Visit to a greenhouse fitter who supplies tomato, pepper and cucumber growers. Their customers want to stop sending people into the aisles with a spray lance. They need a self-propelled greenhouse rail spraying cart that runs an aisle unattended and treats both rows with twenty electrostatic spray heads. They would take 300 a year and set each one up at the grower, so one cart must suit every house.

- **Rails:** heating pipes of 32 or 48.6 mm, 490 to 650 mm between centres, tops at least 40 mm above the floor, often wet. Free width between the rows is 720 mm on the narrowest rails and 900 mm on the widest.
- **Changing rows:** one person pushes it along a concrete path, with up to 200 N on the handle, and through doors 2.2 m high. At most 1 m long and 85 kg ready to run.
- **Crop:** ten levels a side. Lowest nozzle no more than 550 mm above the rails with the pattern down, highest at least 3.2 m with it up. The whole pattern must go up by at least 350 mm during the season, without tools.
- **Liquid:** the house pump gives 15 bar and 12 L/min through a hose with a G3/8 nut. The cart drags that hose, up to 140 N. Either side can be shut off. No dripping after shut-off.
- **Drive:** both ways, at least 0.75 m/s. 24 V, 275 W at most, 1.5 hours on a charge. Charging must not mean opening the cart.
- **Stopping:** at magnets on the right-hand rail, and when either end runs into something low on the rails.
- **Surroundings:** 5 to 40 °C, saturated air, crop chemicals, hosed down after use.
- **Price:** they want to buy at 5,500 euros, tooling included.

## Design

**What the aisle asks for**

The hose sets the drive. I budget 67 kg ready to run, so the weight is 657 N. Rolling resistance at 2 % is 13 N, and with 140 N of hose the cart must pull 153 N. If only the rear axle drove, it would carry about half the weight and need a friction coefficient of 0.47, which I can't count on with wet pipe. With all four wheels driven it needs 0.23. So both axles are driven.

The crop sets the height. Ten levels 300 mm apart span 2.7 m, and the door is 2.2 m, so the mast must get shorter. A telescope would slide one set of heads, hoses and cables through the other. A fold keeps each half complete: the upper half swings forward and down, and its heads come to lie 140 to 160 mm above or below the lower ones.

**Two kinds of wheel on one axle**

On the rails I want driven steel wheels. On the path I want tyres that turn freely, because two wheels locked to one axle scrub in every turn and would drag the gearmotor along. Each wheel end therefore has a 234 mm rail drum fixed to a sleeve, and outside it a bought 304 mm tyre on its own bearings. On the rails the tyres hang free: they reach 152 − 117 = 35 mm below the pipes' tops, which stand at least 40 mm up. On the floor the drums' flanges clear it by 29 mm.

The sleeve slides 80 mm on a 20 mm axle, which gives the whole range of 490 to 650 mm without spare parts. A dog-point bolt in the axle's keyway is key, lock and end stop. Axle and sleeve are stainless 304, so they can't rust together. At the widest tread a quarter of the weight, 165 N, acts 246 mm from the bearing: 41 N m. On the 630 mm³ left at the sprockets' key slots that is 65 MPa, reversing. With a notch factor of 2 it comes to 130, against about 200 for 304. With half the weight on one tyre on the path it is 330 N at 298 mm, 98 N m and at most 156 MPa, but there the axle stands still.

The motor is a 200 W, 24 V gearmotor, 30:1, with a 13 to 18 tooth chain to the rear axle and a 14 to 14 chain on to the front. It gives 0.64 × 30 × 0.8 × 18/13 × 0.95 = 20 N m, which is 173 N at the drums against the 153 N needed. At 72 rpm that is 0.88 m/s. For braking, the motor works into a 2.7 ohm resistor whenever the relays drop out. That gives about a quarter of g. I estimate that the cart tips at 15 degrees with the mast raised, which is 0.27 g, so I don't want a stronger brake. The hose's drag adds to the braking, so a stop with the hose in tow is to be tested. That makes 0.25 + 0.21 = 0.46 g, past tipping, so a longer wheelbase and a softer, slower brake must be worked out.

**A narrow chassis and a tall load**

Two lead batteries stand in line between side plates 134 mm apart. Lithium would be lighter, but the price aim decides for lead and the mass limit allows it. The price also decides how the chassis is made. At 300 a year, laser-cut and folded S235, welded and powder coated, needs no press tools. The cover has slopes and a stepped rim, so it is vacuum formed in ABS over one cheap tool.

The mast's lower half is a 25 mm square stainless tube in a 30 mm post. It lifts by 400 mm. Two hand knobs and a wing bolt clamp it, and a second wing bolt in one of six holes carries it if they slip. A doubler behind the post spreads its moment to the side plates. The hinge sits ahead of the mast, and a captive knob draws the upper half home. Folded, the upper half only leans on its rest and could swing out at a bump, so a hook-and-loop strap goes round both halves. While the mast is up, the strap is wound round the lower half.

The worst case for the mast is a collision. At 0.88 m/s the cart holds ½ × 67 × 0.88² = 26 J. Over a 30 mm bumper stroke that is 0.87 kN, so I design both bumpers for 900 N, or 13.4 m/s². That is the mean force. The absorber's peak is higher and must be worked out from its maker's curve, and mast and rods sized for it. With some 10 kg of mast, pipes and heads raised, the moment at the post's mouth would be about 190 N m if the cart stayed level. It pitches and so relieves the mast, and I reckon with 150 N m. An index hole lies there at full lift and leaves 810 mm³, so the stress is about 185 MPa against 210 for 304. That is thin, and to be tested. For a margin of 1.5 at 190 N m the tube needs 1,360 mm³, so a larger tube in a larger post. Moving the hole wouldn't do, as the six are 80 mm apart and one always lies near the mouth.

**Stopping on contact**

Springs alone would throw the cart back. One hydraulic shock absorber, rated at 40 J, lies between the inner ends of both bumpers' rods and serves either. Light springs only hold the bumpers out: about 27 N on each bumper. The rods run under the axles in bushes about 190 mm apart at the nose and 285 mm at the tail, so a low or off-centre blow doesn't jam them: at a friction of 0.2 that would take a lever of 190 / 0.4 = 475 mm. A milled flat on each rod leaves 3 mm under the axle. Each bumper opens a switch in the first 2 mm, and a resistor at the switch shows up a broken lead.

**Twenty heads**

One central high-voltage supply would put 7.5 kV along 3 m of wet mast and over the fold. Instead, every head has its own potted 0.5 W converter, limited to 50 µA, and only 24 V and a range line go up the mast. The range line selects 4.5 or 7.5 kV.

Liquid passes a strainer and a solenoid valve, then a brass manifold with a cock for each side. Each side has two stainless risers with five heads each. The risers are 13 mm tube with a 1 mm wall: at 15 bar the hoop stress is 1.5 × 5.5 / 1 = 8 MPa. Each tip passes 0.5 L/min, 10 L/min in all. Liquid reaches the tip only through a check valve that opens at 0.7 bar. The column standing between top and bottom heads is 2.7 m, or 0.26 bar, so it can't open one.

With 6,000 heads a year, moulds pay for the nozzle body, strap, insulator and converter case. The body, strap and insulator are glass-filled PP, and the case is ABS. This is where most of the tooling money goes. Gearmotor, wheels, bearings, tips, checks and converters are bought.

**Leads, assembly and service**

The control box sits on the handle. Its loom runs down the right-hand tube and under the cover. One thin cable climbs from head to head. The two feed hoses hang slack for the lift, and two loops bridge the fold. The left feed hose is about 640 mm long and must span 614 mm at full lift. That is tight, so both must be tried there and lengthened if they pull. A capped socket in the right side plate charges the batteries with the cover on, and vents high in the cover let the hydrogen out.

The chassis is welded first. Axles, motor, chains and handle follow, then each bumper, sprung and pinned in its end plate on the bench. Next come the belly pan, valves, wheels and control box, then the masts with their risers, the batteries and the cover. For service the cover comes off with two thumb screws, once the lower risers are set straight or the mast is raised, and each tip brings its own screen out with it.

**Check against the brief**

- Rails: met, 490 to 650 mm. Width 640 to 800 mm against 720 and 900: met.
- Length: met, 861 mm, and up to about 0.95 m folded, depending on how the heads are turned. Height folded: met, about 1.9 m.
- Mass: 67 kg budgeted against 85; to be weighed.
- Handle: strong enough. 200 N at 434 mm above the lugs, over two legs, is 43 N m each, or 89 MPa against 235. Against a sill that push may tip the cart forward, which is to be tested. At 200 × 0.57 = 114 N m against 657 × 0.16 = 105 it would, so this too needs the longer wheelbase. With that the tyres scrub more in a turn, so turning the cart with 200 N is to be tested.
- Nozzles above the rail: met, 485 mm at the lowest and 3,585 mm raised. Lift: met, 400 mm, without tools. A hexagon clamp bolt between the knobs would need a spanner, so a wing bolt sits there.
- 12 L/min: met, 10 L/min used. 15 bar: the heads' seals are to be tested. G3/8 inlet and separate sides: met. Dripping: to be tested.
- Hose drag: met by the motor, 173 N against 153. Grip on wet pipe is to be tested.
- Speed: met with full batteries, 0.88 m/s both ways, as two relays reverse the motor; near the end of a charge it is to be tested. Power: not shown. 252 W for the motor and 20 W for valve and converters make 272 W, which leaves 3 W for the control board, relays and sensors. Their draw must be worked out, and the motor's limit lowered by any excess. With a limit of 16 A alone the motor could draw 384 W for a moment at start, so the controller limits its power to 252 W too: 16 A from a standstill, where the motor takes only part of the 24 V, falling to 10.5 A at full speed. That leaves 173 × 16 / 10.5 − 153 = 111 N for starting; a start with the hose in tow is to be tested. With the hose slack the same pull would leave 264 − 13 = 251 N, or 0.38 g, and tip the cart, so the controller takes 2 s to reach full speed: 0.88 / 2 = 0.44 m/s², under 0.05 g.
- Run time: 28 Ah × 0.7 / 11.3 A = 1.7 hours; to be tested. Charging closed: met.
- Stopping on contact: met only in part. The bumpers run between the rails, so they miss a thing that lies on one rail alone. They feel what comes within 73 mm of the middle in front or 155 mm behind, and stands about 40 mm above the rails in front or 80 mm behind. Each must reach over both rails, close above them, with ends set to the tread. A 900 N blow there, 325 mm off the middle, is 293 N m, or about 440 MPa in the two 15 mm rods against 210, so these must be thicker and run lower; blows there are to be tested.
- Stopping at magnets, hosing down, saturated air and crop chemicals: to be tested. 5 to 40 °C: not shown; the run time at 5 °C and the motor's heat under the cover at 40 °C must be worked out.
- Price: not costed; parts, work and tooling must be summed against the 5,500 euros before release. Lead batteries, folded sheet, bought drive parts and moulds for the heads only all serve it.

Some weak spots remain. On the path the cart has neither drive nor brake, and while the mast is being folded it tips at about 11 degrees; I fit no outriggers. It needs a parking brake and the longer wheelbase. The bumpers are no guard for people, since the cart needs about 0.3 m to brake, and more with the softer brake. Each end needs a sensor that stops the cart short of people, at some cost. A full-speed blow on the nose may lift the rear drums by 20 to 25 mm, so their 6 mm flanges must be made deeper than that, on wider drums that clear the side of a 48.6 mm pipe. That leaves the flanges under 10 mm above the path, and under 7 mm above the underside of a 32 mm pipe, so whether they pass the rails' supports must still be checked. The folded mast's rest stands only 11.5 mm behind the nose's tip, so a tall wall reaches it before the stroke ends, though after the switch has opened. The nose must be lengthened to stand more than its 30 mm stroke ahead of the rest and the heads. The model below has none of these changes yet, and all of them hold up its release.

design.py (build123d, millimetres) builds the pieces and their assembly, and ends with product, the parts list, where each made piece names the folder of its shop programs. Its other words: bodies: what moves as one, the first standing still; joins: how the copies of a body hold; joints: a tree, each at 0 in the pose drawn; stops: copies that meet at the end of a range; couples: gears, screws, belts and cables; followers: pushed along until they touch; rolls: how it runs on the floor; springs: their two ends; cables: drawn only; order: each copy with the way it comes from, and how far; show: about six seconds of the product at work; along: threaded on before the wire is fixed; yearly: how many are made in a year; spec: the ratings, loads, sizes and flows of such a product; drives: what moves each axis; tools: tool points with their payload. Part 1 of 4:

FILE: design.py
"""Greenhouse rail spraying cart with a folding mast of twenty electrostatic heads.

x runs along the axles (+x is the cart's left), y from the mast back to the handle, z up.
The origin is on the floor under the middle of the front axle.
"""
from functools import cache
from math import acos, asin, atan2, cos, degrees, dist, hypot, pi, radians, sin, tan

from build123d import *


SIDES = (1, -1)
PLATE, STRAP, SHEET, SKIN = 3, 2.5, 2, 1.2  # sheet thicknesses; every bend has an inner radius of one thickness
CLEAR = {3: 3.4, 4: 4.5, 5: 5.5, 6: 6.6, 8: 9}  # clearance holes
CLINCH = {4: (5.4, 7.9, 2), 5: (6.4, 8.7, 2), 6: (8.7, 11, 4)}  # clinch nuts: shank, body, height
G18, G14, G38 = (9.73, 0.907), (13.16, 1.337), (16.66, 1.337)  # ISO 228 pipe threads: diameter, pitch
LEAD_PLUG, MOTOR_PLUG = (8, 5.5, 10.5, 14), (16, 9, 20, 26)  # IEC 61076 M8 and M16 keyed plugs: thread, socket length, outside, length

# Running gear
CHAIN_PITCH, CHAIN_ROLLER, CHAIN_INNER, CHAIN_OUTER, CHAIN_HIGH = 9.525, 6.35, 5.7, 11, 8.2  # ISO 606 06B-1
WHEELBASE = 34 * CHAIN_PITCH
AXLES = (0, WHEELBASE)
TYRE_D, TYRE_W, TYRE_X, RIM_D, BED_D, SPOKES = 304, 44, 296.5, 232, 216, 5
AXLE_Z = TYRE_D / 2
AXLE_D, AXLE_PLAY, AXLE_L = 20, 0.04, 596
TREAD_TRAVEL, LOCK_X, KEYWAY_W, KEYWAY_DEEP = 80, 192, 6.1, 3  # tread 490 to 650
KEY_W, KEY_L, KEY_DEEP, KEY_X = 6, 20, 3.5, 54  # DIN 6885 A
MARK_D, MARK_DEEP, MARK_X, MARK_PITCH, MARKS = 5, 2, 179, 25, 4  # dimples along the axles, by which both sides are set to one tread
SLEEVE_X, SLEEVE_D, SHOULDER_D, JOURNAL_D = 182, 32, 28.5, 25
COLLAR_D, COLLAR_L, LOCK_BOLT_L, DOG_L = 38, 20, 20, 4  # one diameter of thread for the tread bolt
SLEEVE_STEP, SLEEVE_L, SLEEVE_BORE_L = 99, 130, 117  # bearing end
HUB_BEARING = (25, 37, 7)  # 6805
DRUM_X, DRUM_D, DRUM_FLANGE_D, DRUM_W, DRUM_T, DRUM_R = 270, 234, 246, 43, 2.5, 5  # runs on 32 and 48.6 mm pipe rails whose tops stand 40 or more above the floor
DRUM_WINDOW_D, DRUM_WINDOW_AT, DISC_D, DISC_T, DISC_BOLTS_AT = 44, 82, 104, 6, 42
SLEEVE_BODY, DISC_BORE = DRUM_X - DRUM_T - DISC_T - SLEEVE_X, SHOULDER_D + 0.2  # the hub disc is welded against the sleeve's shoulder
BEARING_BOLTS, BEARING_FOOT, BEARING_SCREW_AT = 71, 10, 22  # two-bolt flange unit UFL004
CHAIN_X, LINK_X, TOOTH_W = 42, -47, 5.3  # drive chain and link chain
AXLE_TEETH, LINK_TEETH, MOTOR_TEETH = 18, 14, 13  # the link chain has 8 mm to sag above the belly pan
SPROCKETS = {AXLE_TEETH: (38, 25, 15), LINK_TEETH: (31, 20, 11), MOTOR_TEETH: (28, 25, 15)}  # hub, length, set screw's place
MOTOR_AT, MOTOR_BOLTS, MOTOR_SHAFT_D, MOTOR_ADJUST, MOTOR_SOCKET = (27, 392, 362.5), 33, 15, 3, (51, -10, -80)
SHOE_D, SHOE_L, SHOE_Y, AXLE_ADJUST = 30, 32, WHEELBASE / 2, 3  # the front bearings slide to tighten the link chain and the shoe steadies it
GUARD_X, GUARD_Y, GUARD_TOP, GUARD_SCREWS = 70, (333, 434), 405, [(81, y) for y in (350, 415)]

# Chassis
HALF, FRONT, REAR, BOTTOM, TOP = 70, -116, 448, 118, 302
INSIDE, DECK_Z = HALF - PLATE, TOP + PLATE
END_BOLTS = [(side * 52, z) for side in SIDES for z in (168, 280)]
FLANGE_TO, AXLE_SLOT, SILL = 40, 26, (-95, 205, 314)  # inner flanges, axle slots and the sill under the cover
DOUBLER_HALF, DOUBLER_FOOT, DOUBLER_WELDS = 36, 152, (180, 227, 274)  # the plate behind the post
SPARE_HOLE = (54, 207)
PAN_SCREWS = [(side * 10, y) for side in SIDES for y in (FRONT + 18, REAR - 18)]
TRAY_Z, BATTERY, BATTERY_Y, BATTERY_GAP = 192, (127, 187, 203), 86, 7  # JIS B19 case
BATTERY_TOP, BATTERY_POSTS = TRAY_Z + BATTERY[2], (40, 66)
BATTERY_BAR, BAR_TONGUE, TONGUE_GAP = (100, 30, 10), (6, 5), 16  # the tongue drops between the batteries, so the bar can't turn
FOOT_BOLTS = [(x, MOTOR_AT[1] + side * 35) for x in (6, -20) for side in SIDES]
FUSE_AT, FUSE_SCREWS = (-105, 328), 26
CHARGE_AT, CHARGE_BEHIND = (372, 250), 20  # the charging socket in the right side plate
BRAKE, BRAKE_BODY, BRAKE_FOOT, BRAKE_Z, BRAKE_STUD = (47.5, 65.5, 24), 26, 3.7, 235, (4, 12)  # the brake resistor inside the rear plate
BRAKE_HOLES = [(x * 18.5, z * 17.5) for x in SIDES for z in SIDES]
DECK_HOLE, SIDE_HOLE = (-48, 322), (300, 215)  # cable ways
CABLE_GROMMET, DECK_GROMMET, BOX_GROMMET, HOSE_GROMMET = (12, 4), (20, 14), (25, 18), (34, 27)  # hole and bore
SENSOR_AT, SENSOR_SCREWS = (-245, WHEELBASE / 2), (-10, -32)

# Cover
COVER_PLAN = [(76, FRONT - 2.5, 17), (76, 210, 15), (158, 308, 20), (158, 487, 20)]
COVER_ROOF = [(FRONT, 417), (-10, 449), (487, 465)]
COVER_WALL, COVER_DRAFT, COVER_EDGE, COVER_RIM, COVER_STEP = 2, 3, 11, 18, 2
COVER_SCREW_X, COVER_SCREW_UP, COVER_GAP = 30, 6.5, 0.1  # thumb screws and the play under the trimmed rim
LOOM_NOTCH_X, LOOM_NOTCH_D, LEAD_NOTCH_X, LEAD_NOTCH_D = -112, 50, 104, 14
COCK_NOTCH, COCK_NOTCH_H, COCK_NOTCH_R = (24, 102), 30, 5  # along the slanted wall, from its front corner
VENT_D, VENT_Y, VENT_Z, VENT_PITCH, VENTS = 10, 338, 441, 18, (7, 2)  # high in the right wall, where the charging batteries' hydrogen gathers

# Handle and control box
HANDLE_D, HANDLE_WALL, HANDLE_R, HANDLE_Y, HANDLE_LEAN = 22, 1.6, 45, 500, 18
HANDLE_X, HANDLE_WIDE, HANDLE_FOOT, HANDLE_KNEE, HANDLE_TOP = HALF + PLATE + HANDLE_D / 2, 168, 200, 485, 720
LUG_BOLTS = [(425, 212), (425, 256)]
CROSS_FROM, CROSS_TO, CROSS_BOLTS = 91, 133, [(side * 57, z) for z in (102, 125) for side in SIDES]
LOOM_D, VALVE_LEAD_D, LOOM_TIE_Z = 17.4, 4, 425
LOOM_BAND, LOOM_BAND_W = ((-95, 490, 555), (-0.45, 0, -1)), 8  # where the band gathers the loom, and its heading there
BOX_HALF, BOX_DEEP, BOX_AT, BOX_TILT = 86, 123, 117, 10
BOX_BACK, BOX_SLOPE, PANEL_L, LID_SIDE, LID_BELOW = 64, 19, 97, 35, 2
BOX_SCREW, BOX_HOLE, LEAD_HOLE = (-100, 13), (-55, -60), (40, -35)
LID_PLAY, RIVET_NUT_D, RIVET_NUT_L, RIVET_HEAD = 0.7, 6, 11, (9, 0.5)  # room for two coats and the scatter of the bends; the nuts' heads fill it under the screws
HOOD_SCREW_X, FOAM_W, FOAM_T, FOAM_SQUEEZE = 65, 7, 4, 1.2  # the lid's upper screws and its gasket
BOARD, BOARD_HOLES, STANDOFF = (150, 80, 1.6), [(x * 70, y * 35) for x in (-1, 0, 1) for y in SIDES], 8
SOCKETS = {"battery": (56, -32.5), "motor": (68, 0), "brake": (23.5, 21.5), "valve": (21, -33), "heads": (10, -33), "marker": (-14, -33),
           "nose": (-26, -33), "tail": (-38, -33), "earth": (-50, -33), "stop": (14, 33), "panel": (-35, 33)}
BIG_HOLE = 22.3  # IEC 60947 panel hole
START_AT, STOP_AT, DIAL_AT, LAMP_AT, MAIN_AT = (52, 70), (52, 28), (-52, 70), (-52, 28), (-58, 34)
TOGGLES_AT = [(8, 72), (15, 30), (-15, 30)]  # direction, spray mode, high voltage

# Bumpers
BUMP, BUMPER_GAP, ROD_X, ROD_Z = 30, 60, 25, 133.5  # the rods run under the axles
ROD_D, ROD_SPIGOT_D, ROD_THREAD_D, ROD_THREAD, ROD_HOLE, CROSS_PIN = 15, 10, 8, 19, 17, (4, 24)
FLAT_L, FLAT_DEEP, FLAT_R = 56, 2, 2  # a flat on top of each rod clears the axle over the whole stroke
BUSH_FLANGE, THRUST_WASHER, SPRING_D, SPRING_WIRE, SPRING_FREE = 1, (15.1, 21, 1.5), 21, 1.4, 90
GUIDES_Y, GUIDE_HALF, GUIDE_BELOW, LEAD_WAY = (72, 252), 39, 14, (22, 36)  # the inner guides, with the impact switches and the nose switch's lead
SWITCH_UP, STRIKER_AT, STRIKER_T, PRESSED = 18, 18, 6, 3
ABSORBER_THREAD, ABSORBER_L, ABSORBER_STROKE, ABSORBER_SET, ABSORBER_PROUD, ABSORBER_NUT = (20, 1.5), 96, 35, 2, 2, (24, 6)
PISTON, PISTON_ROD_D, PISTON_GLAND, BUTTON = (14, 6), 6, 12, (15, 10)
NOSE_TIP, NOSE_KINK, NOSE_ANGLE, NOSE_GAP, NOSE_ROOT, NOSE_T = -242, -148, 45, 35, HALF + 1, 4
NOSE_PLATE_Y, NOSE_GUIDE = FRONT - PLATE - BUMPER_GAP, (-93, 142)
ROLLER_D, ROLLER_AT, BUSH_D = 50, (-213, 83), 10
TAIL_Y, TAIL_TOP, BAR_L, BAR_TUBE, BAR_HOLE_X = 539, 153, 310, (20, 40, 2), 141
BAR_Y = TAIL_Y + BUMPER_GAP  # at the end of its stroke the bar still stands behind the handle
FAIRLEAD_Y, FAIRLEAD_W, FAIRLEAD_R, FAIRLEAD_SWEEP, FAIRLEAD_LEG = 520.5, 25, 43.5, 75, 5  # the towed hose bends round it

# Liquid
INLET_Z, INLET_SCREWS, STRAINER_H, STRAINER_NECK = 245, (34, 222), 52, 107
MANIFOLD, MANIFOLD_AT, COCK_PITCH = (69, 34, 22), (117.5, 288), 42
MANIFOLD_SCREW_Y, MANIFOLD_BORE_Y, PORT_L, VALVE_L, COCK_L = 27, 15, 10, 56, 26
PIPE_Z, COIL_SOCKET = TOP - MANIFOLD[2] / 2, (0, 10.5, 58)
HOSE_D, HOSE_END_L = 14, 45

# Mast
POST, POST_WALL, POST_FOOT, POST_TOP = 30, 2, 166, 790
MAST_Y = FRONT - PLATE - POST / 2
MAST, MAST_WALL, MAST_FOOT, MAST_TOP = 25, 1.5, 97, 1797  # both knobs still bear on its foot at full lift
UPPER, UPPER_WALL, UPPER_FOOT, UPPER_TOP = 20, 1.2, 1803, 3014
UPPER_Y = MAST_Y + (MAST - UPPER) / 2
LIFT, PIN_D, PIN_Z = 400, 6, 195  # stop pin
KNOBS_Z, WING_Z, LOCK_Z = (507, 752), 548, 636
INDEX_D, INDEX_PITCH, WING_BOLT_L, WING_TURNS = 7, 80, 12, 6  # the wing bolt enters a hole in the mast and carries it if the knobs slip
FOLD_AT, KNOB_Z, LATCH_Z, REST_Z, REST_H = (-186, 1800), 1882, (1758, 1896), 935, 25
FOLD_NUT_D, FOLD_SCREW_L, FOLD_TURNS = 12, 30, 10
FOLD_STRAP_Z, FOLD_STRAP_W, FOLD_STRAP_T = 895, 20, 6  # between the lower clamp and the mast rest; thickness as wound up
FERRULE_FLATS, FERRULE_L, FERRULE_BORE, FERRULE_THREAD = 16, 15.5, 8.8, (12, 1)  # the fold knob floats in it, and finds its nut
CLAMPS_Z, CLAMP_L, CLAMP_H, CLAMP_T, JAW_SCREW_X = ((862, 1384), (2288, 3001)), 106, 26, 4, 22
SPARE_Z, SPACER_D = ((1090, 1520), (2080, 2515, 2695, 2905)), 8  # holes for other tier spacings
RISER_X, RISER_D, RISER_WALL, RISER_HOLE, RISER_BELOW, RISER_ABOVE = 43, 13, 1, 5, 85, 20
FIRST_TIER, TIER, TIERS = 520, 300, 5
RISER_L = RISER_BELOW + (TIERS - 1) * TIER + RISER_ABOVE
NIPPLE_SPIGOT, NIPPLE_COLLAR, NIPPLE_RELIEF, NIPPLE_D, NIPPLE_BORE = 6, 6, 2.5, 15, 7  # spigot and bore
AIMS, AIM_SET = ((-15, 108), (-62, 124)), 30

# Spray head, about its place on the riser: x outward, -y forward
DRAFT = 1
SADDLE_GAP, SADDLE_WALL, SADDLE_HALF, SADDLE_H, SADDLE_SCREW_X, PILOT = 0.5, 4, 18, 20, 13.5, 2.8
BODY_D, NECK_D, BODY_L, BODY_THREAD, NOZZLE_Y = 19, 14, 70, 8, -55
BARREL_D, BARREL_L, SEAT_D, SEAT_FLATS, SEAT_X, HOLDER_T = 16, 40, 18, 16.4, 26, 6
CAP_D, CAP_L, CAP_EDGE, CAP_LIP, CAP_THREAD, CAP_RELIEF = 21, 14, 1.5, 2, (16, 1.5), 2.4  # thread
SEAL_D, SEAL_BED_D, SEAL_T, SEAL_SQUEEZE, GASKET_T, SQUEEZE = 9, 10.6, 2.5, 0.5, 1.5, 0.3
TIP_KEY, TIP_PLAY, TIP_TAIL, TIP_FLANGE, TIP_NOSE = (9.8, 8.2), 0.25, 5, (14, 3.5), (8, 5)  # the barrel's mouth has two flats that hold the fan upright
SCREEN_D, SCREEN_L, SCREEN_WALL, SCREEN_SPIGOT, TIP_BORE = 6, 16, 0.8, 4, 4
SEAL_LAND, SEAL_BORE, KNURL_BORE, STANDPIPE_LEAD = 6.5, 5.94, 6.05, 0.3  # the standpipe's plain foot seals in the one bore, which is reamed, and its knurl follows into the other
STANDPIPE_D, STANDPIPE_WALL, STANDPIPE_FROM, STANDPIPE_GRIP, STANDPIPE_TO, POPPET_D, POPPET_LIFT = 6, 1, 10.5, 13, 59.5, 9, 2.5  # anti-drip check
WIRE_D, WIRE_R, WIRE_SPAN, WIRE_DROP, WIRE_LEG, ARC_R, ARC_START, ARC_SWEEP, ARC_TIP = 6, 9, 48, 42, 3, 48, 44, 104, 6
PEG_D, PEG_X = 3, 7  # the insulator runs through two holes in the crossbar, and the plug's pin enters a third between them
STALK, STALK_RIB, SHED_D, SHEDS_Y, TOWER_D, TOWER_L = 9, 3, 26, (9.5, 15.5, 21.5, 27.5), 7, 14  # 110 mm of creepage from the plug's pin to the barrel
CASE, CASE_AT, CASE_BELOW, CASE_WALL, CASE_TAB, CASE_SCREW = (50, 24, 48), (56, 12), 19, 2, 3, 32
CONVERTER_H, LEAD_D = 40, 2.5  # potted converter
TIED_Y, LOOM_TIED, LEAD_TIED = [(tube + lead) / 2 + 0.2 for tube, lead in ((RISER_D, LEAD_D), (HANDLE_D, LOOM_D), (HANDLE_D, VALVE_LEAD_D))]


# ---------------------------------------------------------------- sketching and sheet-metal helpers

def outline(points, plane=Plane.XY, holes=(), slots=()):
    """A polygon of (x, y) or (x, y, corner radius), less holes (x, y, d) and slots (from, to, width)."""
    turn = sum(a[0] * b[1] - b[0] * a[1] for a, b in zip(points, points[1:] + points[:1]))
    with BuildSketch(plane) as sketch:
        Polygon(*[p[:2] for p in (points if turn > 0 else points[::-1])], align=None)
        for x, y, *radius in points:
            if radius:
                fillet(sketch.vertices().sort_by_distance((x, y, 0))[0], radius[0])
        for x, y, d in holes:
            with Locations((x, y)):
                Circle(d / 2, mode=Mode.SUBTRACT)
        for a, b, width in slots:
            with Locations(((a[0] + b[0]) / 2, (a[1] + b[1]) / 2)):
                SlotCenterToCenter(dist(a, b), width, degrees(atan2(b[1] - a[1], b[0] - a[0])), mode=Mode.SUBTRACT)
    return sketch.sketch


def rect(x0, x1, y0, y1, *radius):
    return [(x0, y0, *radius), (x1, y0, *radius), (x1, y1, *radius), (x0, y1, *radius)]


def tongue(x0, x1, length, radius=3):
    """The outline of a flange, with its free corners rounded."""
    return [(x0, 0), (x1, 0), (x1, length, radius), (x0, length, radius)]


def both(points):
    """A half outline on +x, completed by its mirror image."""
    return points + [(-x, *rest) for x, *rest in reversed(points)]


def disc(d, plane=Plane.XY, bore=0):
    with BuildSketch(plane) as sketch:
        Circle(d / 2)
        if bore:
            Circle(bore / 2, mode=Mode.SUBTRACT)
    return sketch.sketch


def hexagon(flats, plane=Plane.XY):
    with BuildSketch(plane) as sketch:
        RegularPolygon(flats / 2, 6, major_radius=False)
    return sketch.sketch


def slot(length, width, plane):
    with BuildSketch(plane) as sketch:
        SlotOverall(length, width)
    return sketch.sketch


def box_tube(wide, high, wall, plane=Plane.XY):
    with BuildSketch(plane) as section:
        RectangleRounded(wide, high, 1.5 * wall)
        RectangleRounded(wide - 2 * wall, high - 2 * wall, wall / 2, mode=Mode.SUBTRACT)
    return section.sketch


def turned(points, plane=Plane.XY, mode=Mode.ADD):
    """Revolves a profile of (radius, height) about the plane's normal."""
    revolve(outline(points, Plane(plane.origin, plane.x_dir, -plane.y_dir)), Axis(plane.origin, plane.z_dir), mode=mode)


def drill(d, at, way, depth, point=False):
    """A hole from a point along a direction, flat-bottomed or with a drill's point."""
    tip = d / 2 * tan(radians(31)) if point else 0
    turned([(0, 0), (d / 2, 0), (d / 2, depth), (0, depth + tip)], Plane(at, z_dir=way), Mode.SUBTRACT)


def tap_ports(ports):
    for (d, pitch), at, way, tapped, drilled in ports:
        drill(d, at, way, tapped)
        drill(round(d - pitch, 1), at, way, drilled, point=True)


def socket_on(plane, plug=LEAD_PLUG):
    """A bought unit's threaded socket."""
    extrude(disc(plug[0], plane), plug[1])


def drafted(sketch, high):
    """Extrudes both ways from the mould's parting, with draft."""
    extrude(sketch, high / 2, both=True, taper=DRAFT)


def edge_plane(plane, a, b):
    along = (Vector(b) - Vector(a)).normalized()
    foot = Vector(a) - along * Vector(a).dot(along)
    return Plane(plane.from_local_coords(foot), plane.x_dir * along.X + plane.y_dir * along.Y, plane.z_dir)


def flange_plane(plane, a, b, angle, t):
    """The plane of a flange bent from the edge a to b: x along the edge, y out along the flange."""
    lift = 2 * t if angle > 0 else -t
    return Plane(edge_plane(plane, a, b).location * Pos(0, 0, lift) * Rot(angle, 0, 0) * Pos(0, 0, -lift))


def bend(plane, a, b, angle, t):
    """Adds a bend left of the edge a to b of a sheet that lies on the plane, and gives the flange's plane."""
    edge = edge_plane(plane, a, b)
    start = edge.to_local_coords(plane.from_local_coords(a)).X
    section = outline(rect(start, start + dist(a, b), 0, t), Plane(edge.origin, edge.x_dir, -edge.y_dir))
    centre = edge.from_local_coords((0, 0, 2 * t if angle > 0 else -t))
    revolve(section, Axis(centre, edge.x_dir if angle > 0 else -edge.x_dir), abs(angle))
    return flange_plane(plane, a, b, angle, t)


def facing(at, way, x=None):
    """The place of a piece whose +z points that way."""
    return Plane(at, x_dir=x, z_dir=way).location


def across(y=0):
    """The plane x, z at that y; a sheet on it grows toward -y."""
    return Plane.XZ.offset(-y)


# ---------------------------------------------------------------- chassis

def make_side_plate(side):
    front, rear = FRONT + 2 * PLATE, REAR - 2 * PLATE
    notches = [p for y in AXLES for p in ((y - AXLE_SLOT / 2, BOTTOM, 3), (y - AXLE_SLOT / 2, AXLE_Z + 14, 12),
                                           (y + AXLE_SLOT / 2, AXLE_Z + 14, 12), (y + AXLE_SLOT / 2, BOTTOM, 3))]
    sill = [(SILL[1], TOP), (SILL[1], SILL[2], 4), (SILL[0], SILL[2], 4), (SILL[0], TOP)]
    holes = [(WHEELBASE + way * BEARING_BOLTS / 2, AXLE_Z, CLEAR[8]) for way in SIDES]
    holes += [(*at, CLEAR[8]) for at in LUG_BOLTS] + [(*NOSE_GUIDE, CLINCH[6][0])]
    slots = [((way * BEARING_BOLTS / 2, AXLE_Z), (way * BEARING_BOLTS / 2 - AXLE_ADJUST, AXLE_Z), CLEAR[8]) for way in SIDES]
    if side < 0:
        holes += [(*SIDE_HOLE, CABLE_GROMMET[0]), (*CHARGE_AT, MOTOR_PLUG[0] + 0.3)]
        slots.append(((SHOE_Y, SHOE_Z - 6), (SHOE_Y, SHOE_Z + 4), CLEAR[8]))
    reach = INSIDE - PLATE - FLANGE_TO
    with BuildPart() as plate:
        extrude(outline([(front, BOTTOM), *notches, (rear, BOTTOM), (rear, TOP), *sill, (front, TOP)], Plane.YZ, holes, slots), PLATE)
        for a, b, way in (((front, BOTTOM), (front, TOP), 1), ((rear, TOP), (rear, BOTTOM), -1)):
            flange = bend(Plane.YZ, a, b, -90, PLATE)
            nuts = [(way * z, INSIDE - PLATE - x, CLINCH[6][0]) for x, z in END_BOLTS if x > 0]
            extrude(outline(tongue(way * BOTTOM, way * TOP, reach), flange, nuts), PLATE)
        if side < 0:
            mirror(about=Plane.YZ, mode=Mode.REPLACE)
    return plate.part


def make_battery_tray():
    x, y, lip = INSIDE - 2 * PLATE, BATTERY[1] + BATTERY_GAP / 2 + 0.5 - PLATE, 40
    with BuildPart() as tray:
        extrude(outline(rect(-x, x, -y, y), holes=[(0, 0, CLINCH[6][0])]), PLATE)
        for s in SIDES:
            extrude(outline(tongue(-y + 6, y - 6, 14), bend(Plane.XY, (s * x, s * (y - 6)), (s * x, -s * (y - 6)), 90, PLATE)), PLATE)
            extrude(outline(tongue(-lip, lip, 14), bend(Plane.XY, (-s * lip, s * y), (s * lip, s * y), 90, PLATE)), PLATE)
    return tray.part


DECK_TAB_Y = COVER_PLAN[3][1] - COVER_WALL - 2 * PLATE - 0.2
DECK_TAB = (Plane.XY, (-45, DECK_TAB_Y), (45, DECK_TAB_Y), 90 + COVER_DRAFT, PLATE)
COIL_AT = (MANIFOLD_AT[0], MANIFOLD_AT[1] + MANIFOLD[1] + VALVE_L / 2)
FUSE_HOLES = [(FUSE_AT[0] + s * FUSE_SCREWS, FUSE_AT[1]) for s in SIDES]


def make_deck():
    _, (x1, y1, _), (x2, y2, shoulder), (_, y3, corner) = COVER_PLAN
    tab, well = DECK_TAB[2][0], BATTERY_Y + BATTERY[1] + 14
    rear = [(tab, DECK_TAB_Y), (tab, DECK_TAB_Y - 4), (tab + 4, DECK_TAB_Y - 4), (tab + 4, y3)]
    left = [(x2, y3, corner), (x2, y2, shoulder), (x2 - 11, y2 - 12), (x1 + 4, y2 - 12, 5), (x1 + 4, y1 + 4), (INSIDE, y1 + 4), (INSIDE, well, 3)]
    right = [(-INSIDE, well, 3), (-INSIDE, y1 + 4), (-x1 - 4, y1 + 4), (-x2, y2, shoulder), (-x2, y3, corner)]
    holes = [(*at, CLINCH[6][0]) for at in FOOT_BOLTS] + [(*DECK_HOLE, DECK_GROMMET[0]), (*COIL_AT, 40)]
    holes += [(MANIFOLD_AT[0] + s * COCK_PITCH / 2, MANIFOLD_AT[1] + MANIFOLD_SCREW_Y, CLEAR[5]) for s in SIDES]
    holes += [(*at, CLINCH[4][0]) for at in FUSE_HOLES + GUARD_SCREWS]
    with BuildPart() as deck:
        extrude(outline(rear + left + right + [(-x, y) for x, y in rear[::-1]], holes=holes,
                        slots=[((CHAIN_X, 345), (CHAIN_X, 402), 20)]), PLATE)  # chain window
        extrude(outline(tongue(-tab, tab, 13), bend(*DECK_TAB), [(s * COVER_SCREW_X, COVER_SCREW_UP, CLINCH[4][0]) for s in SIDES]), PLATE)
    return deck.part


def make_end_plate(way):
    """The front plate (way 1) or the rear plate (way -1), its foot bent inward for the belly pan."""
    root, foot = BOTTOM + 2 * PLATE, FLANGE_TO - 3
    holes = [(x, z, CLEAR[6]) for x, z in END_BOLTS]
    holes += [(s * ROD_X, ROD_Z, ROD_HOLE) for s in SIDES]
    if way > 0:
        holes += [(s * SPARE_HOLE[0], SPARE_HOLE[1], CLEAR[6]) for s in SIDES]
    else:
        holes += [(s * INLET_SCREWS[0], INLET_SCREWS[1], CLINCH[5][0]) for s in SIDES] + [(x, BRAKE_Z + z, BRAKE_STUD[0]) for x, z in BRAKE_HOLES]
    face = Plane((0, 0, 0), (way, 0, 0), (0, -way, 0))
    with BuildPart() as plate:
        extrude(outline(both([(foot, root), (foot, root + 2), (foot + 3, root + 2), (foot + 3, BOTTOM), (HALF, BOTTOM, 3),
                              (HALF, DECK_Z if way > 0 else TOP, 3)]), face, holes), PLATE)
        screws = [(x, y - FRONT - PLATE, CLINCH[5][0]) for x, y in PAN_SCREWS if y < 0]
        extrude(outline(tongue(-foot, foot, 24), bend(face, (foot, root), (-foot, root), -90, PLATE), screws), PLATE)
    return plate.part


def make_post_doubler():  # welded round its edge and in three slots; it leads the mast's moment out to the side plates' flanges
    slots = [((0, z - 10), (0, z + 10), 10) for z in DOUBLER_WELDS]
    with BuildPart() as doubler:
        extrude(outline(rect(-DOUBLER_HALF, DOUBLER_HALF, DOUBLER_FOOT, TOP, 5), across(PLATE), slots=slots), PLATE)
    return doubler.part


def make_belly_pan():  # closes the chain room
    x, y0, y1 = INSIDE - 2 * SHEET - 0.5, FRONT + 40, REAR - 40
    holes = [(*at, CLEAR[5]) for at in PAN_SCREWS] + [(at, SENSOR_AT[1], CLINCH[5][0]) for at in SENSOR_SCREWS] + [(0, y, 8.5) for y in (60, 260)]
    with BuildPart() as pan:
        extrude(outline(rect(-x, x, FRONT, REAR, 3), holes=holes), SHEET)
        for s, (a, b) in zip(SIDES, ((y1, y0), (y0, y1))):
            extrude(outline(tongue(-s * a, -s * b, 10), bend(Plane.XY, (s * x, a), (s * x, b), 90, SHEET)), SHEET)
    return pan.part


def make_motor_bracket():  # about the gearhead's face
    half, root = 50, DECK_Z + 2 * PLATE - MOTOR_AT[2]
    slots = [((y, z - MOTOR_ADJUST), (y, z + MOTOR_ADJUST), CLEAR[6]) for y in (-MOTOR_BOLTS, MOTOR_BOLTS) for z in (-MOTOR_BOLTS, MOTOR_BOLTS)]
    slots.append(((0, -MOTOR_ADJUST), (0, MOTOR_ADJUST), 34.5))
    with BuildPart() as bracket:
        extrude(outline(both([(half, root), (half, 47, 10)]), Plane.YZ, slots=slots), PLATE)
        holes = [(y - MOTOR_AT[1], MOTOR_AT[0] - PLATE - x, CLEAR[6]) for x, y in FOOT_BOLTS]
        extrude(outline(tongue(-half, half, 55, 5), bend(Plane.YZ, (half, root), (-half, root), -90, PLATE), holes), PLATE)
    return bracket.part


def make_chain_guard():  # a hood over the motor's sprocket, open toward the motor bracket
    y0, y1, z0, z1 = GUARD_Y[0] + 2 * SKIN, GUARD_Y[1] - 2 * SKIN, DECK_Z + 2 * SKIN, GUARD_TOP - 2 * SKIN
    deep = GUARD_X - MOTOR_AT[0] - PLATE - SKIN - 1
    walls = [((y0, z0 + 1), (y0, z1 - 1), z0 + 1), ((y0 + 1, z1), (y1 - 1, z1), y0 + 1), ((y1, z1 - 1), (y1, z0 + 1), 1 - z1)]
    with BuildPart() as guard:
        extrude(outline(rect(y0, y1, z0, z1), Plane.YZ), SKIN)
        for a, b, start in walls:
            extrude(outline(tongue(start, start + dist(a, b), deep), bend(Plane.YZ, a, b, -90, SKIN)), SKIN)
        screws = [(-y, x - GUARD_X - 2 * SKIN, CLEAR[4]) for x, y in GUARD_SCREWS]
        extrude(outline(tongue(1 - y1, -1 - y0, 16), bend(Plane.YZ, (y1 - 1, z0), (y0 + 1, z0), 90, SKIN), screws), SKIN)
    return guard.part


def make_battery_bar():  # an insulating hold-down across the joint of both batteries
    (length, wide, high), (tongue_w, deep) = BATTERY_BAR, BAR_TONGUE
    with BuildPart() as bar:
        extrude(outline(rect(-length / 2, length / 2, -wide / 2, wide / 2), holes=[(0, 0, CLEAR[6])]), high)
        for s in SIDES:
            extrude(outline(rect(s * TONGUE_GAP / 2, s * length / 2, -tongue_w / 2, tongue_w / 2)), deep, dir=(0, 0, -1))
    return bar.part


def make_sensor_arm():
    """A channel that carries the marker sensor over the right rail; its slot lets it be set to the tread."""
    inner, half = SENSOR_SCREWS[0] + TREAD_TRAVEL, 14
    ends = (SENSOR_AT[0] - 14, inner + 10)
    with BuildPart() as arm:
        extrude(outline(rect(*ends, -half, half), holes=[(SENSOR_AT[0], 0, 12.4)], slots=[((SENSOR_SCREWS[1], 0), (inner, 0), CLEAR[5])]), STRAP)
        for s in SIDES:
            a, b = ends[::s]
            extrude(outline(tongue(s * a, s * b, 10), bend(Plane.XY, (a, s * half), (b, s * half), -90, STRAP)), STRAP)
    return arm.part


@cache
def cover_body(inset):
    """The cover as a solid, with every face moved in by inset; z = 0 is its rim."""
    def plan(by):
        with BuildSketch() as sketch:
            add(outline(both([p[:2] for p in COVER_PLAN])))
            if by:
                offset(amount=-by, kind=Kind.INTERSECTION)
        return sketch.sketch

    def round_corners(builder, by):
        upright = [e for e in builder.edges().filter_by(GeomType.LINE) if abs((e % 0.5).Z) > 0.9]
        spots = [e @ 0.5 for e in upright]
        for spot in spots:
            k = min(range(4), key=lambda k: dist(COVER_PLAN[k][:2], (abs(spot.X), spot.Y)))
            fillet(builder.edges().sort_by(lambda e: (e @ 0.5 - spot).length)[0], COVER_PLAN[k][2] + (by if k == 1 else -by))

    (y0, z0), (y1, z1), (y2, z2) = [(y, z - DECK_Z - inset) for y, z in COVER_ROOF]
    with BuildPart() as dome:
        extrude(plan(COVER_STEP + inset), z2 + 5)
        draft(dome.faces().filter_by(Axis.Z, reverse=True), Plane.XY, COVER_DRAFT)
        extrude(outline([(y0 - 5, -5), (y2, -5), (y2, z2), (y1, z1, 150 - inset), (y0 - 5, z0)], Plane.YZ), 200, both=True, mode=Mode.INTERSECT)
        round_corners(dome, COVER_STEP + inset)
        roof = [f for f in dome.faces() if f.normal_at().Z > 0.8]
        edges = [e for f in roof for e in f.edges()]
        fillet([e for e in edges if sum(e.is_same(o) for o in edges) == 1], COVER_EDGE - inset)
    with BuildPart() as body:
        extrude(plan(inset), COVER_RIM + COVER_STEP + 1 - 0.6 * inset)
        draft(body.faces().filter_by(Axis.Z, reverse=True), Plane.XY, COVER_DRAFT)
        round_corners(body, inset)
        chamfer(body.faces().sort_by(Axis.Z)[-1].edges(), COVER_STEP + 1)
        add(dome.part)
    return body.part


def cover_holes():
    """The notches in the rim for the loom and the valve's lead, the vents, and the two screw holes: (diameter, start, direction)."""
    tab = flange_plane(*DECK_TAB)
    notches = [(d, Vector(x, COVER_PLAN[3][1] + 14, 0), Vector(0, -1, 0)) for x, d in ((LOOM_NOTCH_X, LOOM_NOTCH_D), (LEAD_NOTCH_X, LEAD_NOTCH_D))]
    vents = [(VENT_D, Vector(-COVER_PLAN[3][0], VENT_Y + k * VENT_PITCH, VENT_Z - DECK_Z - row * VENT_PITCH), Vector(1, 0, 0)) for row in range(VENTS[1]) for k in range(VENTS[0])]
    return notches + vents + [(CLEAR[5], tab.from_local_coords((s * COVER_SCREW_X, COVER_SCREW_UP, -6)) - Vector(0, 0, PLATE + COVER_GAP), tab.z_dir) for s in SIDES]


SLANT = Vector(*COVER_PLAN[2][:2]) - Vector(*COVER_PLAN[1][:2])
SLANTED_WALL = Plane(Vector(*COVER_PLAN[1][:2]), SLANT, SLANT.cross(Vector(0, 0, 1)))  # x along its rim, y up, z outward


def make_cover():
    start, end = COCK_NOTCH
    with BuildPart() as cover:
        add(cover_body(0))
        add(cover_body(COVER_WALL), mode=Mode.SUBTRACT)
        for d, at, way in cover_holes():
            drill(d, at, way, 30)
        extrude(outline(tongue(start, end, COCK_NOTCH_H, COCK_NOTCH_R), SLANTED_WALL), 10, both=True, mode=Mode.SUBTRACT)
    return cover.part


# ---------------------------------------------------------------- handle and control box

LEGS = Pos(0, HANDLE_Y, HANDLE_KNEE) * Rot(-HANDLE_LEAN, 0, 0)  # the plane of the handle's leaning part
LEG_L = (HANDLE_TOP - HANDLE_KNEE) / cos(radians(HANDLE_LEAN))
BOX_TURN = HANDLE_LEAN - BOX_TILT
BOX = LEGS * Pos(0, -PLATE / 2, BOX_AT) * Rot(BOX_TURN, 0, 0)  # the box's lower rear edge
BOX_REAR = Plane((Rot(-BOX_TURN, 0, 0) * across().location))
PANEL_BEND = (BOX_REAR, (-BOX_HALF, BOX_BACK), (BOX_HALF, BOX_BACK), 90 - BOX_SLOPE + BOX_TURN, SKIN)
PANEL = flange_plane(*PANEL_BEND)
ROOF_BEND = (PANEL, (-BOX_HALF, PANEL_L), (BOX_HALF, PANEL_L), BOX_SLOPE, SKIN)
ROOF = flange_plane(*ROOF_BEND)
BOX_HIGH, BOX_MOUTH = ROOF.origin.Z + LID_PLAY, FOAM_T - FOAM_SQUEEZE - BOX_DEEP  # under the lid's hood; the rim that the gasket bears on
BOARD_AT = BOX * facing((0, STANDOFF - BOX_DEEP, BOX_HIGH / 2), (0, 1, 0), (-1, 0, 0))


def handle_points():
    top = (HANDLE_WIDE, (HANDLE_TOP - HANDLE_KNEE) * tan(radians(HANDLE_LEAN)), HANDLE_TOP - HANDLE_KNEE)
    return both([(HANDLE_X, 0, HANDLE_FOOT - HANDLE_KNEE), (HANDLE_X, 0, 0), top])


def make_handle():
    with BuildPart() as handle:
        with BuildLine() as path:
            FilletPolyline(*handle_points(), radius=HANDLE_R)
        with BuildSketch(Plane(handle_points()[0])):
            Circle(HANDLE_D / 2)
            Circle(HANDLE_D / 2 - HANDLE_WALL, mode=Mode.SUBTRACT)
        sweep(path=path.wire())
    return handle.part


def make_handle_lug():
    with BuildPart() as lug:
        extrude(outline(rect(LUG_BOLTS[0][0] - 13, HANDLE_Y + 8, HANDLE_FOOT, 286, 5), Plane.YZ, [(*at, CLEAR[8]) for at in LUG_BOLTS]), PLATE)
    return lug.part


def make_cross_plate():
    spread = (HANDLE_WIDE - HANDLE_X) / LEG_L
    ends = [(HANDLE_X + spread * s - (HANDLE_D / 2 + 0.02) * hypot(1, spread), s) for s in (CROSS_FROM, CROSS_TO)]
    with BuildPart() as plate:
        extrude(outline(both(ends), across(PLATE / 2), [(*at, CLEAR[6]) for at in CROSS_BOLTS]), PLATE)
    return plate.part


def make_box_shell():
    """The floor and both sides of the control box."""
    x, front, rear = BOX_HALF - 2 * SKIN, BOX_MOUTH, -SKIN - 0.1
    inner = [p.from_local_coords((0, v, SKIN + 0.05)) for p, v in ((BOX_REAR, 6), (BOX_REAR, BOX_BACK), (PANEL, 0), (PANEL, PANEL_L), (ROOF, 0))]
    edge = [(rear, 2 * SKIN), *[(p.Y, p.Z) for p in inner], (front, inner[-1].Z), (front, 2 * SKIN)]
    with BuildPart() as shell:
        extrude(outline(rect(-x, x, front, rear), holes=[(*BOX_HOLE, BOX_GROMMET[0]), (*LEAD_HOLE, CABLE_GROMMET[0])]), SKIN)
        for s, (a, b) in zip(SIDES, ((rear, front), (front, rear))):
            wall = bend(Plane.XY, (s * x, a), (s * x, b), 90, SKIN)
            extrude(outline([(-s * y, z - 2 * SKIN) for y, z in edge], wall, [(-s * BOX_SCREW[0], BOX_SCREW[1] - 2 * SKIN, RIVET_NUT_D)]), SKIN)
    return shell.part


def make_box_panel():
    """The back of the control box with its mounting tab, the sloping switch panel and the roof; it is seam welded to the shell."""
    bolts = [(x, z - BOX_AT, CLINCH[6][0]) for x, z in CROSS_BOLTS]
    holes = [(*START_AT, BIG_HOLE), (*STOP_AT, BIG_HOLE), (*DIAL_AT, BIG_HOLE), (*LAMP_AT, 12.3)] + [(*at, 12.3) for at in TOGGLES_AT]
    with BuildPart() as panel:
        extrude(outline(both([(BOX_HALF, CROSS_FROM - BOX_AT, 5), (BOX_HALF, BOX_BACK)]), BOX_REAR, bolts + [(*MAIN_AT, BIG_HOLE)]), SKIN)
        extrude(outline(rect(-BOX_HALF, BOX_HALF, 0, PANEL_L), bend(*PANEL_BEND), holes), SKIN)
        nuts = [(s * HOOD_SCREW_X, ROOF.origin.Y - BOX_SCREW[0], RIVET_NUT_D) for s in SIDES]
        extrude(outline(rect(-BOX_HALF, BOX_HALF, 0, ROOF.origin.Y - BOX_MOUTH), bend(*ROOF_BEND), nuts), SKIN)
    return panel.part


def make_box_lid():
    x, top, face, screw_at = BOX_HALF + LID_PLAY - SKIN, BOX_HIGH - SKIN, across(-BOX_DEEP), BOX_DEEP + BOX_SCREW[0] - SKIN
    with BuildPart() as lid:
        extrude(outline(rect(-x, x, -LID_BELOW, top), face), SKIN)
        screws = [(s * HOOD_SCREW_X, screw_at, CLEAR[4]) for s in SIDES]
        extrude(outline(tongue(1 - x, x - 1, LID_SIDE), bend(face, (1 - x, top), (x - 1, top), -90, SKIN), screws), SKIN)
        for s, (a, b) in zip(SIDES, ((top - 1, -LID_BELOW), (-LID_BELOW, top - 1))):
            extrude(outline(tongue(-s * a, -s * b, LID_SIDE), bend(face, (s * x, a), (s * x, b), -90, SKIN), [(-s * BOX_SCREW[1], screw_at, CLEAR[4])]), SKIN)
    return lid.part


def make_lid_gasket():  # foam tape as it lies in the lid, before the box's rim sinks into it
    x, face = BOX_HALF + LID_PLAY, across(FOAM_T - BOX_DEEP)
    with BuildPart() as gasket:
        extrude(outline(rect(-x, x, -LID_BELOW, BOX_HIGH), face), FOAM_T)
        fillet(gasket.faces().sort_by(Axis.Y)[0].edges(), SKIN)
        extrude(outline(rect(FOAM_W - x, x - FOAM_W, FOAM_W - LID_BELOW, BOX_HIGH - FOAM_W), face), FOAM_T, mode=Mode.SUBTRACT)
    return gasket.part


def make_control_board():
    with BuildPart() as board:
        extrude(outline(rect(-BOARD[0] / 2, BOARD[0] / 2, -BOARD[1] / 2, BOARD[1] / 2), holes=[(*at, 3.2) for at in BOARD_HOLES]), BOARD[2])
    return board.part


# ---------------------------------------------------------------- bumpers

def make_nose_arm(side):
    """One half of the V: along the chassis, slanting in, past the roller, and across the tip. Its wide slot only catches a blow from below."""
    slant = radians(NOSE_ANGLE)
    run = (NOSE_ROOT - NOSE_GAP / 2 - 3 * STRAP * (1 - cos(slant))) / sin(slant)
    cheek_y = NOSE_KINK - 3 * STRAP * sin(slant) - run * cos(slant)
    cheek = cheek_y - NOSE_TIP - 2 * STRAP
    root_z, cheek_z, tip_z = (110, 156), (74, 121), (74, 102)
    y, z = NOSE_GUIDE
    with BuildPart() as arm:
        extrude(outline([(NOSE_KINK, root_z[0]), (y + 14, z - 16, 6), (y + 14, z + 18, 6), (NOSE_KINK, root_z[1])], Plane.YZ,
                        slots=[((y + 1, z), (y - BUMP - 1, z), BUSH_D + 2)]), STRAP)
        leg = bend(Plane.YZ, (NOSE_KINK, root_z[0]), (NOSE_KINK, root_z[1]), -NOSE_ANGLE, STRAP)
        extrude(outline([(root_z[0], 0), (root_z[1], 0), (cheek_z[1], run), (cheek_z[0], run)], leg), STRAP)
        leg = bend(leg, (cheek_z[0], run), (cheek_z[1], run), NOSE_ANGLE, STRAP)
        extrude(outline([(cheek_z[0], 0), (cheek_z[1], 0), (tip_z[1], cheek), (tip_z[0], cheek)], leg,
                        [(ROLLER_AT[1], cheek_y - ROLLER_AT[0], CLEAR[6])]), STRAP)
        leg = bend(leg, (tip_z[0], cheek), (tip_z[1], cheek), -90, STRAP)
        extrude(outline(rect(*tip_z, 0, NOSE_GAP / 2 - STRAP), leg), STRAP)
        if side < 0:
            mirror(about=Plane.YZ, mode=Mode.REPLACE)
    return arm.part


def make_nose_plate():
    slant, root, lip, lip_angle = tan(radians(NOSE_ANGLE)), 123, 12, 45
    half = NOSE_ROOT - (NOSE_KINK - STRAP * tan(radians(NOSE_ANGLE / 2)) - NOSE_PLATE_Y + NOSE_T * (2 - cos(radians(lip_angle)))) * slant
    with BuildPart() as plate:
        extrude(outline(both([(half, root), (half, 154, 5), (22, 174, 12)]), across(), [(s * ROD_X, ROD_Z, ROD_SPIGOT_D + 0.1) for s in SIDES]), NOSE_T)
        narrow = half - lip * sin(radians(lip_angle)) * slant
        extrude(outline(both([(half, 0), (narrow, lip)]), bend(across(), (half, root), (-half, root), lip_angle, NOSE_T)), NOSE_T)
    return plate.part


# A pin behind a thrust washer holds each rod out against its spring. At the end of the stroke the nose meets the post, and a second pin in each tail rod meets the rear plate.
REST_PIN = BUMPER_GAP + PLATE + BUSH_FLANGE + THRUST_WASHER[2] + CROSS_PIN[0] / 2  # from the bumper's inner face
BAR_SEAT = BAR_Y + BAR_TUBE[0] - BAR_TUBE[2]  # the tail rods go through the bar and stand on its rear wall
NOSE_ROD = (GUIDES_Y[0] + STRIKER_AT - NOSE_PLATE_Y, NOSE_T, [REST_PIN],
            AXLES[0] - NOSE_PLATE_Y - BUMP / 2, (1, 0, 0))  # length between the shoulders, spigot, pins, the flat's middle, the side that lies up
TAIL_ROD = (BAR_SEAT - GUIDES_Y[1] + STRIKER_AT, BAR_TUBE[2], [BAR_SEAT - BAR_Y + REST_PIN, BAR_SEAT - REAR - PLATE - BUMP - CROSS_PIN[0] / 2],
            BAR_SEAT - AXLES[1] - BUMP / 2, (0, 1, 0))
ROD_RELIEF_D = ROD_THREAD_D - 1.8


def make_bumper_rod(length, spigot, pins, flat, up):
    """Its spigot is plug welded in the bumper from outside, with the flat up, and the striker is tightened on its other shoulder."""
    r, pilot, screw, relief, tip = ROD_D / 2, ROD_SPIGOT_D / 2, ROD_THREAD_D / 2, ROD_RELIEF_D / 2, length + ROD_THREAD
    with BuildPart() as rod:
        turned([(0, -spigot), (pilot - 0.5, -spigot), (pilot, 0.5 - spigot), (pilot, 0), (r, 0), (r, length - 0.5), (r - 0.5, length), (relief, length),
                (relief, length + 2), (screw, length + 2), (screw, tip - screw + relief), (relief, tip), (0, tip)])
        for at in pins:
            drill(CROSS_PIN[0], (0, -r, at), (0, 1, 0), ROD_D)
        side = Plane((0, 0, flat), up, Vector(up).cross(Vector(0, 0, 1)))
        extrude(outline(rect(r - FLAT_DEEP, ROD_D, -FLAT_L / 2, FLAT_L / 2, FLAT_R), side), r, both=True, mode=Mode.SUBTRACT)
    return rod.part


def make_rod_guide():  # hangs under the battery tray; about the middle of the two rods, z along their stroke
    x, root = GUIDE_HALF, TRAY_Z - 3 * PLATE - ROD_Z
    holes = [hole for s in SIDES for hole in ((s * ROD_X, 0, ROD_HOLE), (s * LEAD_WAY[0], LEAD_WAY[1], CABLE_GROMMET[0]))]
    with BuildPart() as guide:
        extrude(outline(both([(x, -GUIDE_BELOW, 4), (x, root)]), holes=holes + [(0, SWITCH_UP, 12.4)]), PLATE)
        extrude(outline(tongue(-x, x, 16), bend(Plane.XY, (-x, root), (x, root), -90, PLATE)), PLATE)
    return guide.part


def make_striker(tapped=False):
    """Joins the rods' inner ends. At rest it holds the impact switch shut."""
    x, top = ROD_X + 10, SWITCH_UP + 7
    holes = [(s * ROD_X, 0, CLEAR[ROD_THREAD_D]) for s in SIDES] + [(0, 0, ABSORBER_THREAD[0])] * tapped
    with BuildPart() as striker:
        extrude(outline(both([(x, -GUIDE_BELOW, 4), (x, 10, 4), (10, top, 4)]), holes=holes), STRIKER_T)
    return striker.part


def make_shock_absorber():  # z = 0 at its closed end; its oil ways and return spring are inside it
    r = ABSORBER_THREAD[0] / 2
    with BuildPart() as body:
        turned([(0, 0), (r - 1, 0), (r, 1), (r, ABSORBER_L - 1), (r - 1, ABSORBER_L), (0, ABSORBER_L)])
        drill(PISTON_ROD_D + 0.06, (0, 0, ABSORBER_L), (0, 0, -1), PISTON_GLAND)
        drill(PISTON[0] + 0.06, (0, 0, ABSORBER_L - PISTON_GLAND), (0, 0, -1), ABSORBER_STROKE + PISTON[1])
    return body.part


def make_absorber_plunger():  # right out, about the absorber's closed end
    inner, tip = ABSORBER_L - PISTON_GLAND, GUIDES_Y[1] - GUIDES_Y[0] - 2 * STRIKER_AT - STRIKER_T + ABSORBER_PROUD + ABSORBER_SET
    piston, rod, button = PISTON[0] / 2, PISTON_ROD_D / 2, BUTTON[0] / 2
    with BuildPart() as plunger:
        turned([(0, inner - PISTON[1]), (piston, inner - PISTON[1]), (piston, inner), (rod, inner), (rod, tip - BUTTON[1]), (button, tip - BUTTON[1]), (button, tip, 1.5), (0, tip)])
    return plunger.part

def make_rod_bush():  # slit, so that it clips into the sheet
    r, bore = ROD_HOLE / 2, ROD_D / 2 + 0.1
    with BuildPart() as bush:
        turned([(bore + 0.4, -BUSH_FLANGE), (r + 1.5, -BUSH_FLANGE), (r + 1.5, 0), (r, 0), (r, PLATE), (r + 0.4, PLATE), (r - 0.2, PLATE + 2), (bore, PLATE + 2), (bore, -0.6)])
        extrude(outline(rect(-1.5, 1.5, 0, ROD_HOLE)), 2 * PLATE, both=True, mode=Mode.SUBTRACT)
    return bush.part


def make_bumper_spring():
    with BuildPart() as spring:
        extrude(disc(SPRING_D, bore=SPRING_D - 2 * SPRING_WIRE), BUMPER_GAP)
    return spring.part


def make_ring(outer, bore, length, edge=0.3):
    """A turned bush or roller."""
    with BuildPart() as ring:
        extrude(disc(outer, bore=bore), length)
        chamfer(ring.edges().filter_by(GeomType.CIRCLE).group_by(SortBy.RADIUS)[-1], edge)
    return ring.part


def make_guide_bush():
    return make_ring(BUSH_D, 6.2, NOSE_ROOT - HALF + STRAP + 0.5)


def make_roller_bush():
    return make_ring(BUSH_D, 6.2, NOSE_GAP)


def make_fold_bush():
    return make_ring(BUSH_D, 6.2, MAST)


def make_fold_nut():  # welded through both walls of the upper mast
    return make_ring(FOLD_NUT_D, 8, UPPER)


def make_lower_spacer():  # keeps the clamp bolt from crushing the tube
    return make_ring(SPACER_D, 5.2, MAST - MAST_WALL)


def make_upper_spacer():
    return make_ring(SPACER_D, 5.2, UPPER - UPPER_WALL)


def make_nose_roller():
    return make_ring(ROLLER_D, BUSH_D + 0.2, NOSE_GAP - 1, 2)


def make_chain_shoe():
    return make_ring(SHOE_D, 8.5, SHOE_L, 1)


def make_tail_bracket():
    """The end flange guides the tail rods and is welded to the side flanges behind it."""
    x, length = HALF - 2 - 2 * PLATE, TAIL_Y - REAR - 3 * PLATE
    down, wing, deep = TAIL_TOP - PLATE - ROD_Z, x + 2 * PLATE, 31
    with BuildPart() as bracket:
        extrude(outline(rect(-x, x, 0, length), holes=[(0, HANDLE_Y - REAR - PLATE, HOSE_GROMMET[0])]), PLATE)
        end = bend(Plane.XY, (3 - x, length), (x - 3, length), -90, PLATE)
        extrude(outline(both([(x - 3, 0), (x - 3, 4), (wing, 4), (wing, deep, 3)]), end, [(s * ROD_X, down, ROD_HOLE) for s in SIDES]), PLATE)
        side = [(0, 0), (length - 3, 0), (length - 3, 4), (length + PLATE - 0.2, 4), (length + PLATE - 0.2, deep), (0, deep, 3)]
        for s, (a, b) in zip(SIDES, ((length - 3, 0), (0, length - 3))):
            extrude(outline([(-s * y, *rest) for y, *rest in side], bend(Plane.XY, (s * x, a), (s * x, b), -90, PLATE)), PLATE)
    return bracket.part


def make_hose_fairlead():  # hangs from z = 0 and curves toward +y
    with BuildPart() as fairlead:
        with BuildLine(Plane.YZ) as path:
            leg = Line((0, 0), (0, -FAIRLEAD_LEG))
            arc = JernArc((0, -FAIRLEAD_LEG), (0, -1), FAIRLEAD_R, FAIRLEAD_SWEEP)
            PolarLine(arc @ 1, leg.length, FAIRLEAD_SWEEP - 90)
        sweep(outline(rect(-FAIRLEAD_W / 2, FAIRLEAD_W / 2, -PLATE / 2, PLATE / 2)), path.wire())
    return fairlead.part


def bar_holes():
    """Diameter, start, direction and depth: at the ends through both walls, for each rod in the front wall and for its spigot in the rear."""
    deep, _, wall = BAR_TUBE
    return [hole for s in SIDES for hole in ((12, (s * BAR_HOLE_X, 0, 0), (0, 1, 0), deep + 2), (ROD_D + 0.1, (s * ROD_X, 0, 0), (0, 1, 0), 2 * wall),
                                             (ROD_SPIGOT_D + 0.1, (s * ROD_X, deep, 0), (0, -1, 0), 2 * wall))]


def make_tail_bar():  # y = 0 on its front; a closed tube, so that it bears a blow at one end
    with BuildPart() as bar:
        extrude(box_tube(*BAR_TUBE, Plane.YZ.shift_origin((0, BAR_TUBE[0] / 2, 0))), BAR_L / 2, both=True)
        for hole in bar_holes():
            drill(*hole)
    return bar.part


# ---------------------------------------------------------------- axles and wheels

def pitch_radius(teeth):
    return CHAIN_PITCH / 2 / sin(pi / teeth)


SHOE_Z = AXLE_Z + pitch_radius(LINK_TEETH) - CHAIN_HIGH / 2 - SHOE_D / 2
TREAD_MARKS = [(MARK_D, (s * (MARK_X + k * MARK_PITCH), AXLE_D / 2, 0), (0, -1, 0), MARK_DEEP) for s in SIDES for k in range(MARKS)]


def make_axle():
    with BuildPart() as axle:
        Cylinder((AXLE_D - AXLE_PLAY) / 2, AXLE_L, rotation=(0, 90, 0))
        chamfer(axle.edges().filter_by(GeomType.CIRCLE), 1)
        for s in SIDES:
            tread = Plane((s * (LOCK_X + TREAD_TRAVEL / 2), 0, AXLE_D / 2 - KEYWAY_DEEP))
            extrude(slot(TREAD_TRAVEL + KEYWAY_W, KEYWAY_W, tread), AXLE_D, mode=Mode.SUBTRACT)
            extrude(slot(KEY_L, KEY_W, Plane((s * KEY_X, 0, AXLE_D / 2 - KEY_DEEP))), AXLE_D, mode=Mode.SUBTRACT)
        for mark in TREAD_MARKS:
            drill(*mark, point=True)
    return axle.part


def make_wheel_sleeve():  # stainless, so that it can't rust fast on the axle; it goes on with anti-seize paste
    collar, r, step, journal = COLLAR_D / 2, SLEEVE_D / 2, SHOULDER_D / 2, JOURNAL_D / 2
    with BuildPart() as sleeve:
        turned([(0, 0), (collar - 1, 0), (collar, 1), (collar, COLLAR_L), (r, COLLAR_L), (r, SLEEVE_BODY), (step, SLEEVE_BODY), (step, SLEEVE_STEP),
                (journal, SLEEVE_STEP), (journal, SLEEVE_L - 0.8), (journal - 0.8, SLEEVE_L), (0, SLEEVE_L)])
        drill(AXLE_D, (0, 0, 0), (0, 0, 1), SLEEVE_BORE_L, point=True)
        drill(8, (0, 0, SLEEVE_L), (0, 0, -1), 14)
        drill(8, (-collar, 0, LOCK_X - SLEEVE_X), (1, 0, 0), collar)
    return sleeve.part


DISC_BOLTS = [(x * DISC_BOLTS_AT, y * DISC_BOLTS_AT) for x, y in ((1, 0), (0, 1), (-1, 0), (0, -1))]
DRUM_WINDOWS = [(DRUM_WINDOW_AT * cos(radians(a)), DRUM_WINDOW_AT * sin(radians(a))) for a in range(45, 360, 90)]


def make_hub_disc():
    with BuildPart() as hub:
        extrude(disc(DISC_D, bore=DISC_BORE), DISC_T)
        with Locations(*DISC_BOLTS):
            Hole(3)
    return hub.part


def make_rail_drum():
    r, flange, hole, t = DRUM_D / 2, DRUM_FLANGE_D / 2, DISC_BORE / 2, DRUM_T
    with BuildPart() as drum:
        turned([(hole, 0), (r, 0, DRUM_R + t), (r, DRUM_W, t), (flange, DRUM_W), (flange, DRUM_W + t),
                (r - t, DRUM_W + t, 2 * t), (r - t, t, DRUM_R), (hole, t)])
        with Locations(*DRUM_WINDOWS):
            Hole(DRUM_WINDOW_D / 2)
        with Locations(*DISC_BOLTS):
            Hole(CLEAR[6] / 2)
    return drum.part


def make_tyre():
    r, bed, rim, w = TYRE_D / 2, BED_D / 2, RIM_D / 2, TYRE_W / 2
    half = [(bed, 15), (rim, 15), (rim, 19), (r - 22, w + 0.5, 30), (r - 5.5, w - 3.5, 12), (r - 1, 7.5), (r - 3.5, 7.2), (r - 3.5, 5.3), (r - 0.4, 5)]
    with BuildPart() as tyre:
        turned(half + [(r, 0)] + [(x, -z, *k) for x, z, *k in half[::-1]])
        for s in SIDES:
            with Locations(Rot(0, 0, 1.5 * s)), PolarLocations(r - 3, 60), Locations(Pos(0, 0, s * 18) * Rot(0, -s * 28, 0)):
                Box(8, 3, 20, mode=Mode.SUBTRACT)
    return tyre.part


def make_wheel_centre():
    bed, rim, hub = BED_D / 2, RIM_D / 2, 16.5
    seat, wide = HUB_BEARING[1] - 0.08, HUB_BEARING[2]
    stop = (SLEEVE_L - SLEEVE_STEP) / 2 - wide
    with BuildPart() as spoke:
        extrude(outline([(15, -18), (bed - 8, -7), (bed - 8, 7), (15, 18)]), 2, both=True)
        for s in SIDES:
            rib = Plane((0, s * 14, 0), (bed, -s * 10, 0), (-10 * s, -bed, 0))
            extrude(outline([(14, -15), (bed - 4, -10), (bed - 4, 10), (14, 15)], rib), 1.8, both=True)
    with BuildPart() as wheel:
        half = [(bed - 16, 2), (bed - 6, 9, 6), (bed + 1, 18.5), (rim, 18.5, 1.5), (rim, 15), (bed, 15)]
        turned(half + [(x, -z, *k) for x, z, *k in half[::-1]])
        with PolarLocations(0, SPOKES):
            add(spoke.part)
        Cylinder(24, 2 * hub)
        turned([(0, -hub), (seat / 2, -hub), (seat / 2, -stop), (seat / 2 - 1.5, -stop), (seat / 2 - 1.5, stop), (seat / 2, stop),
                (seat / 2, hub), (0, hub)], mode=Mode.SUBTRACT)
    return wheel.part
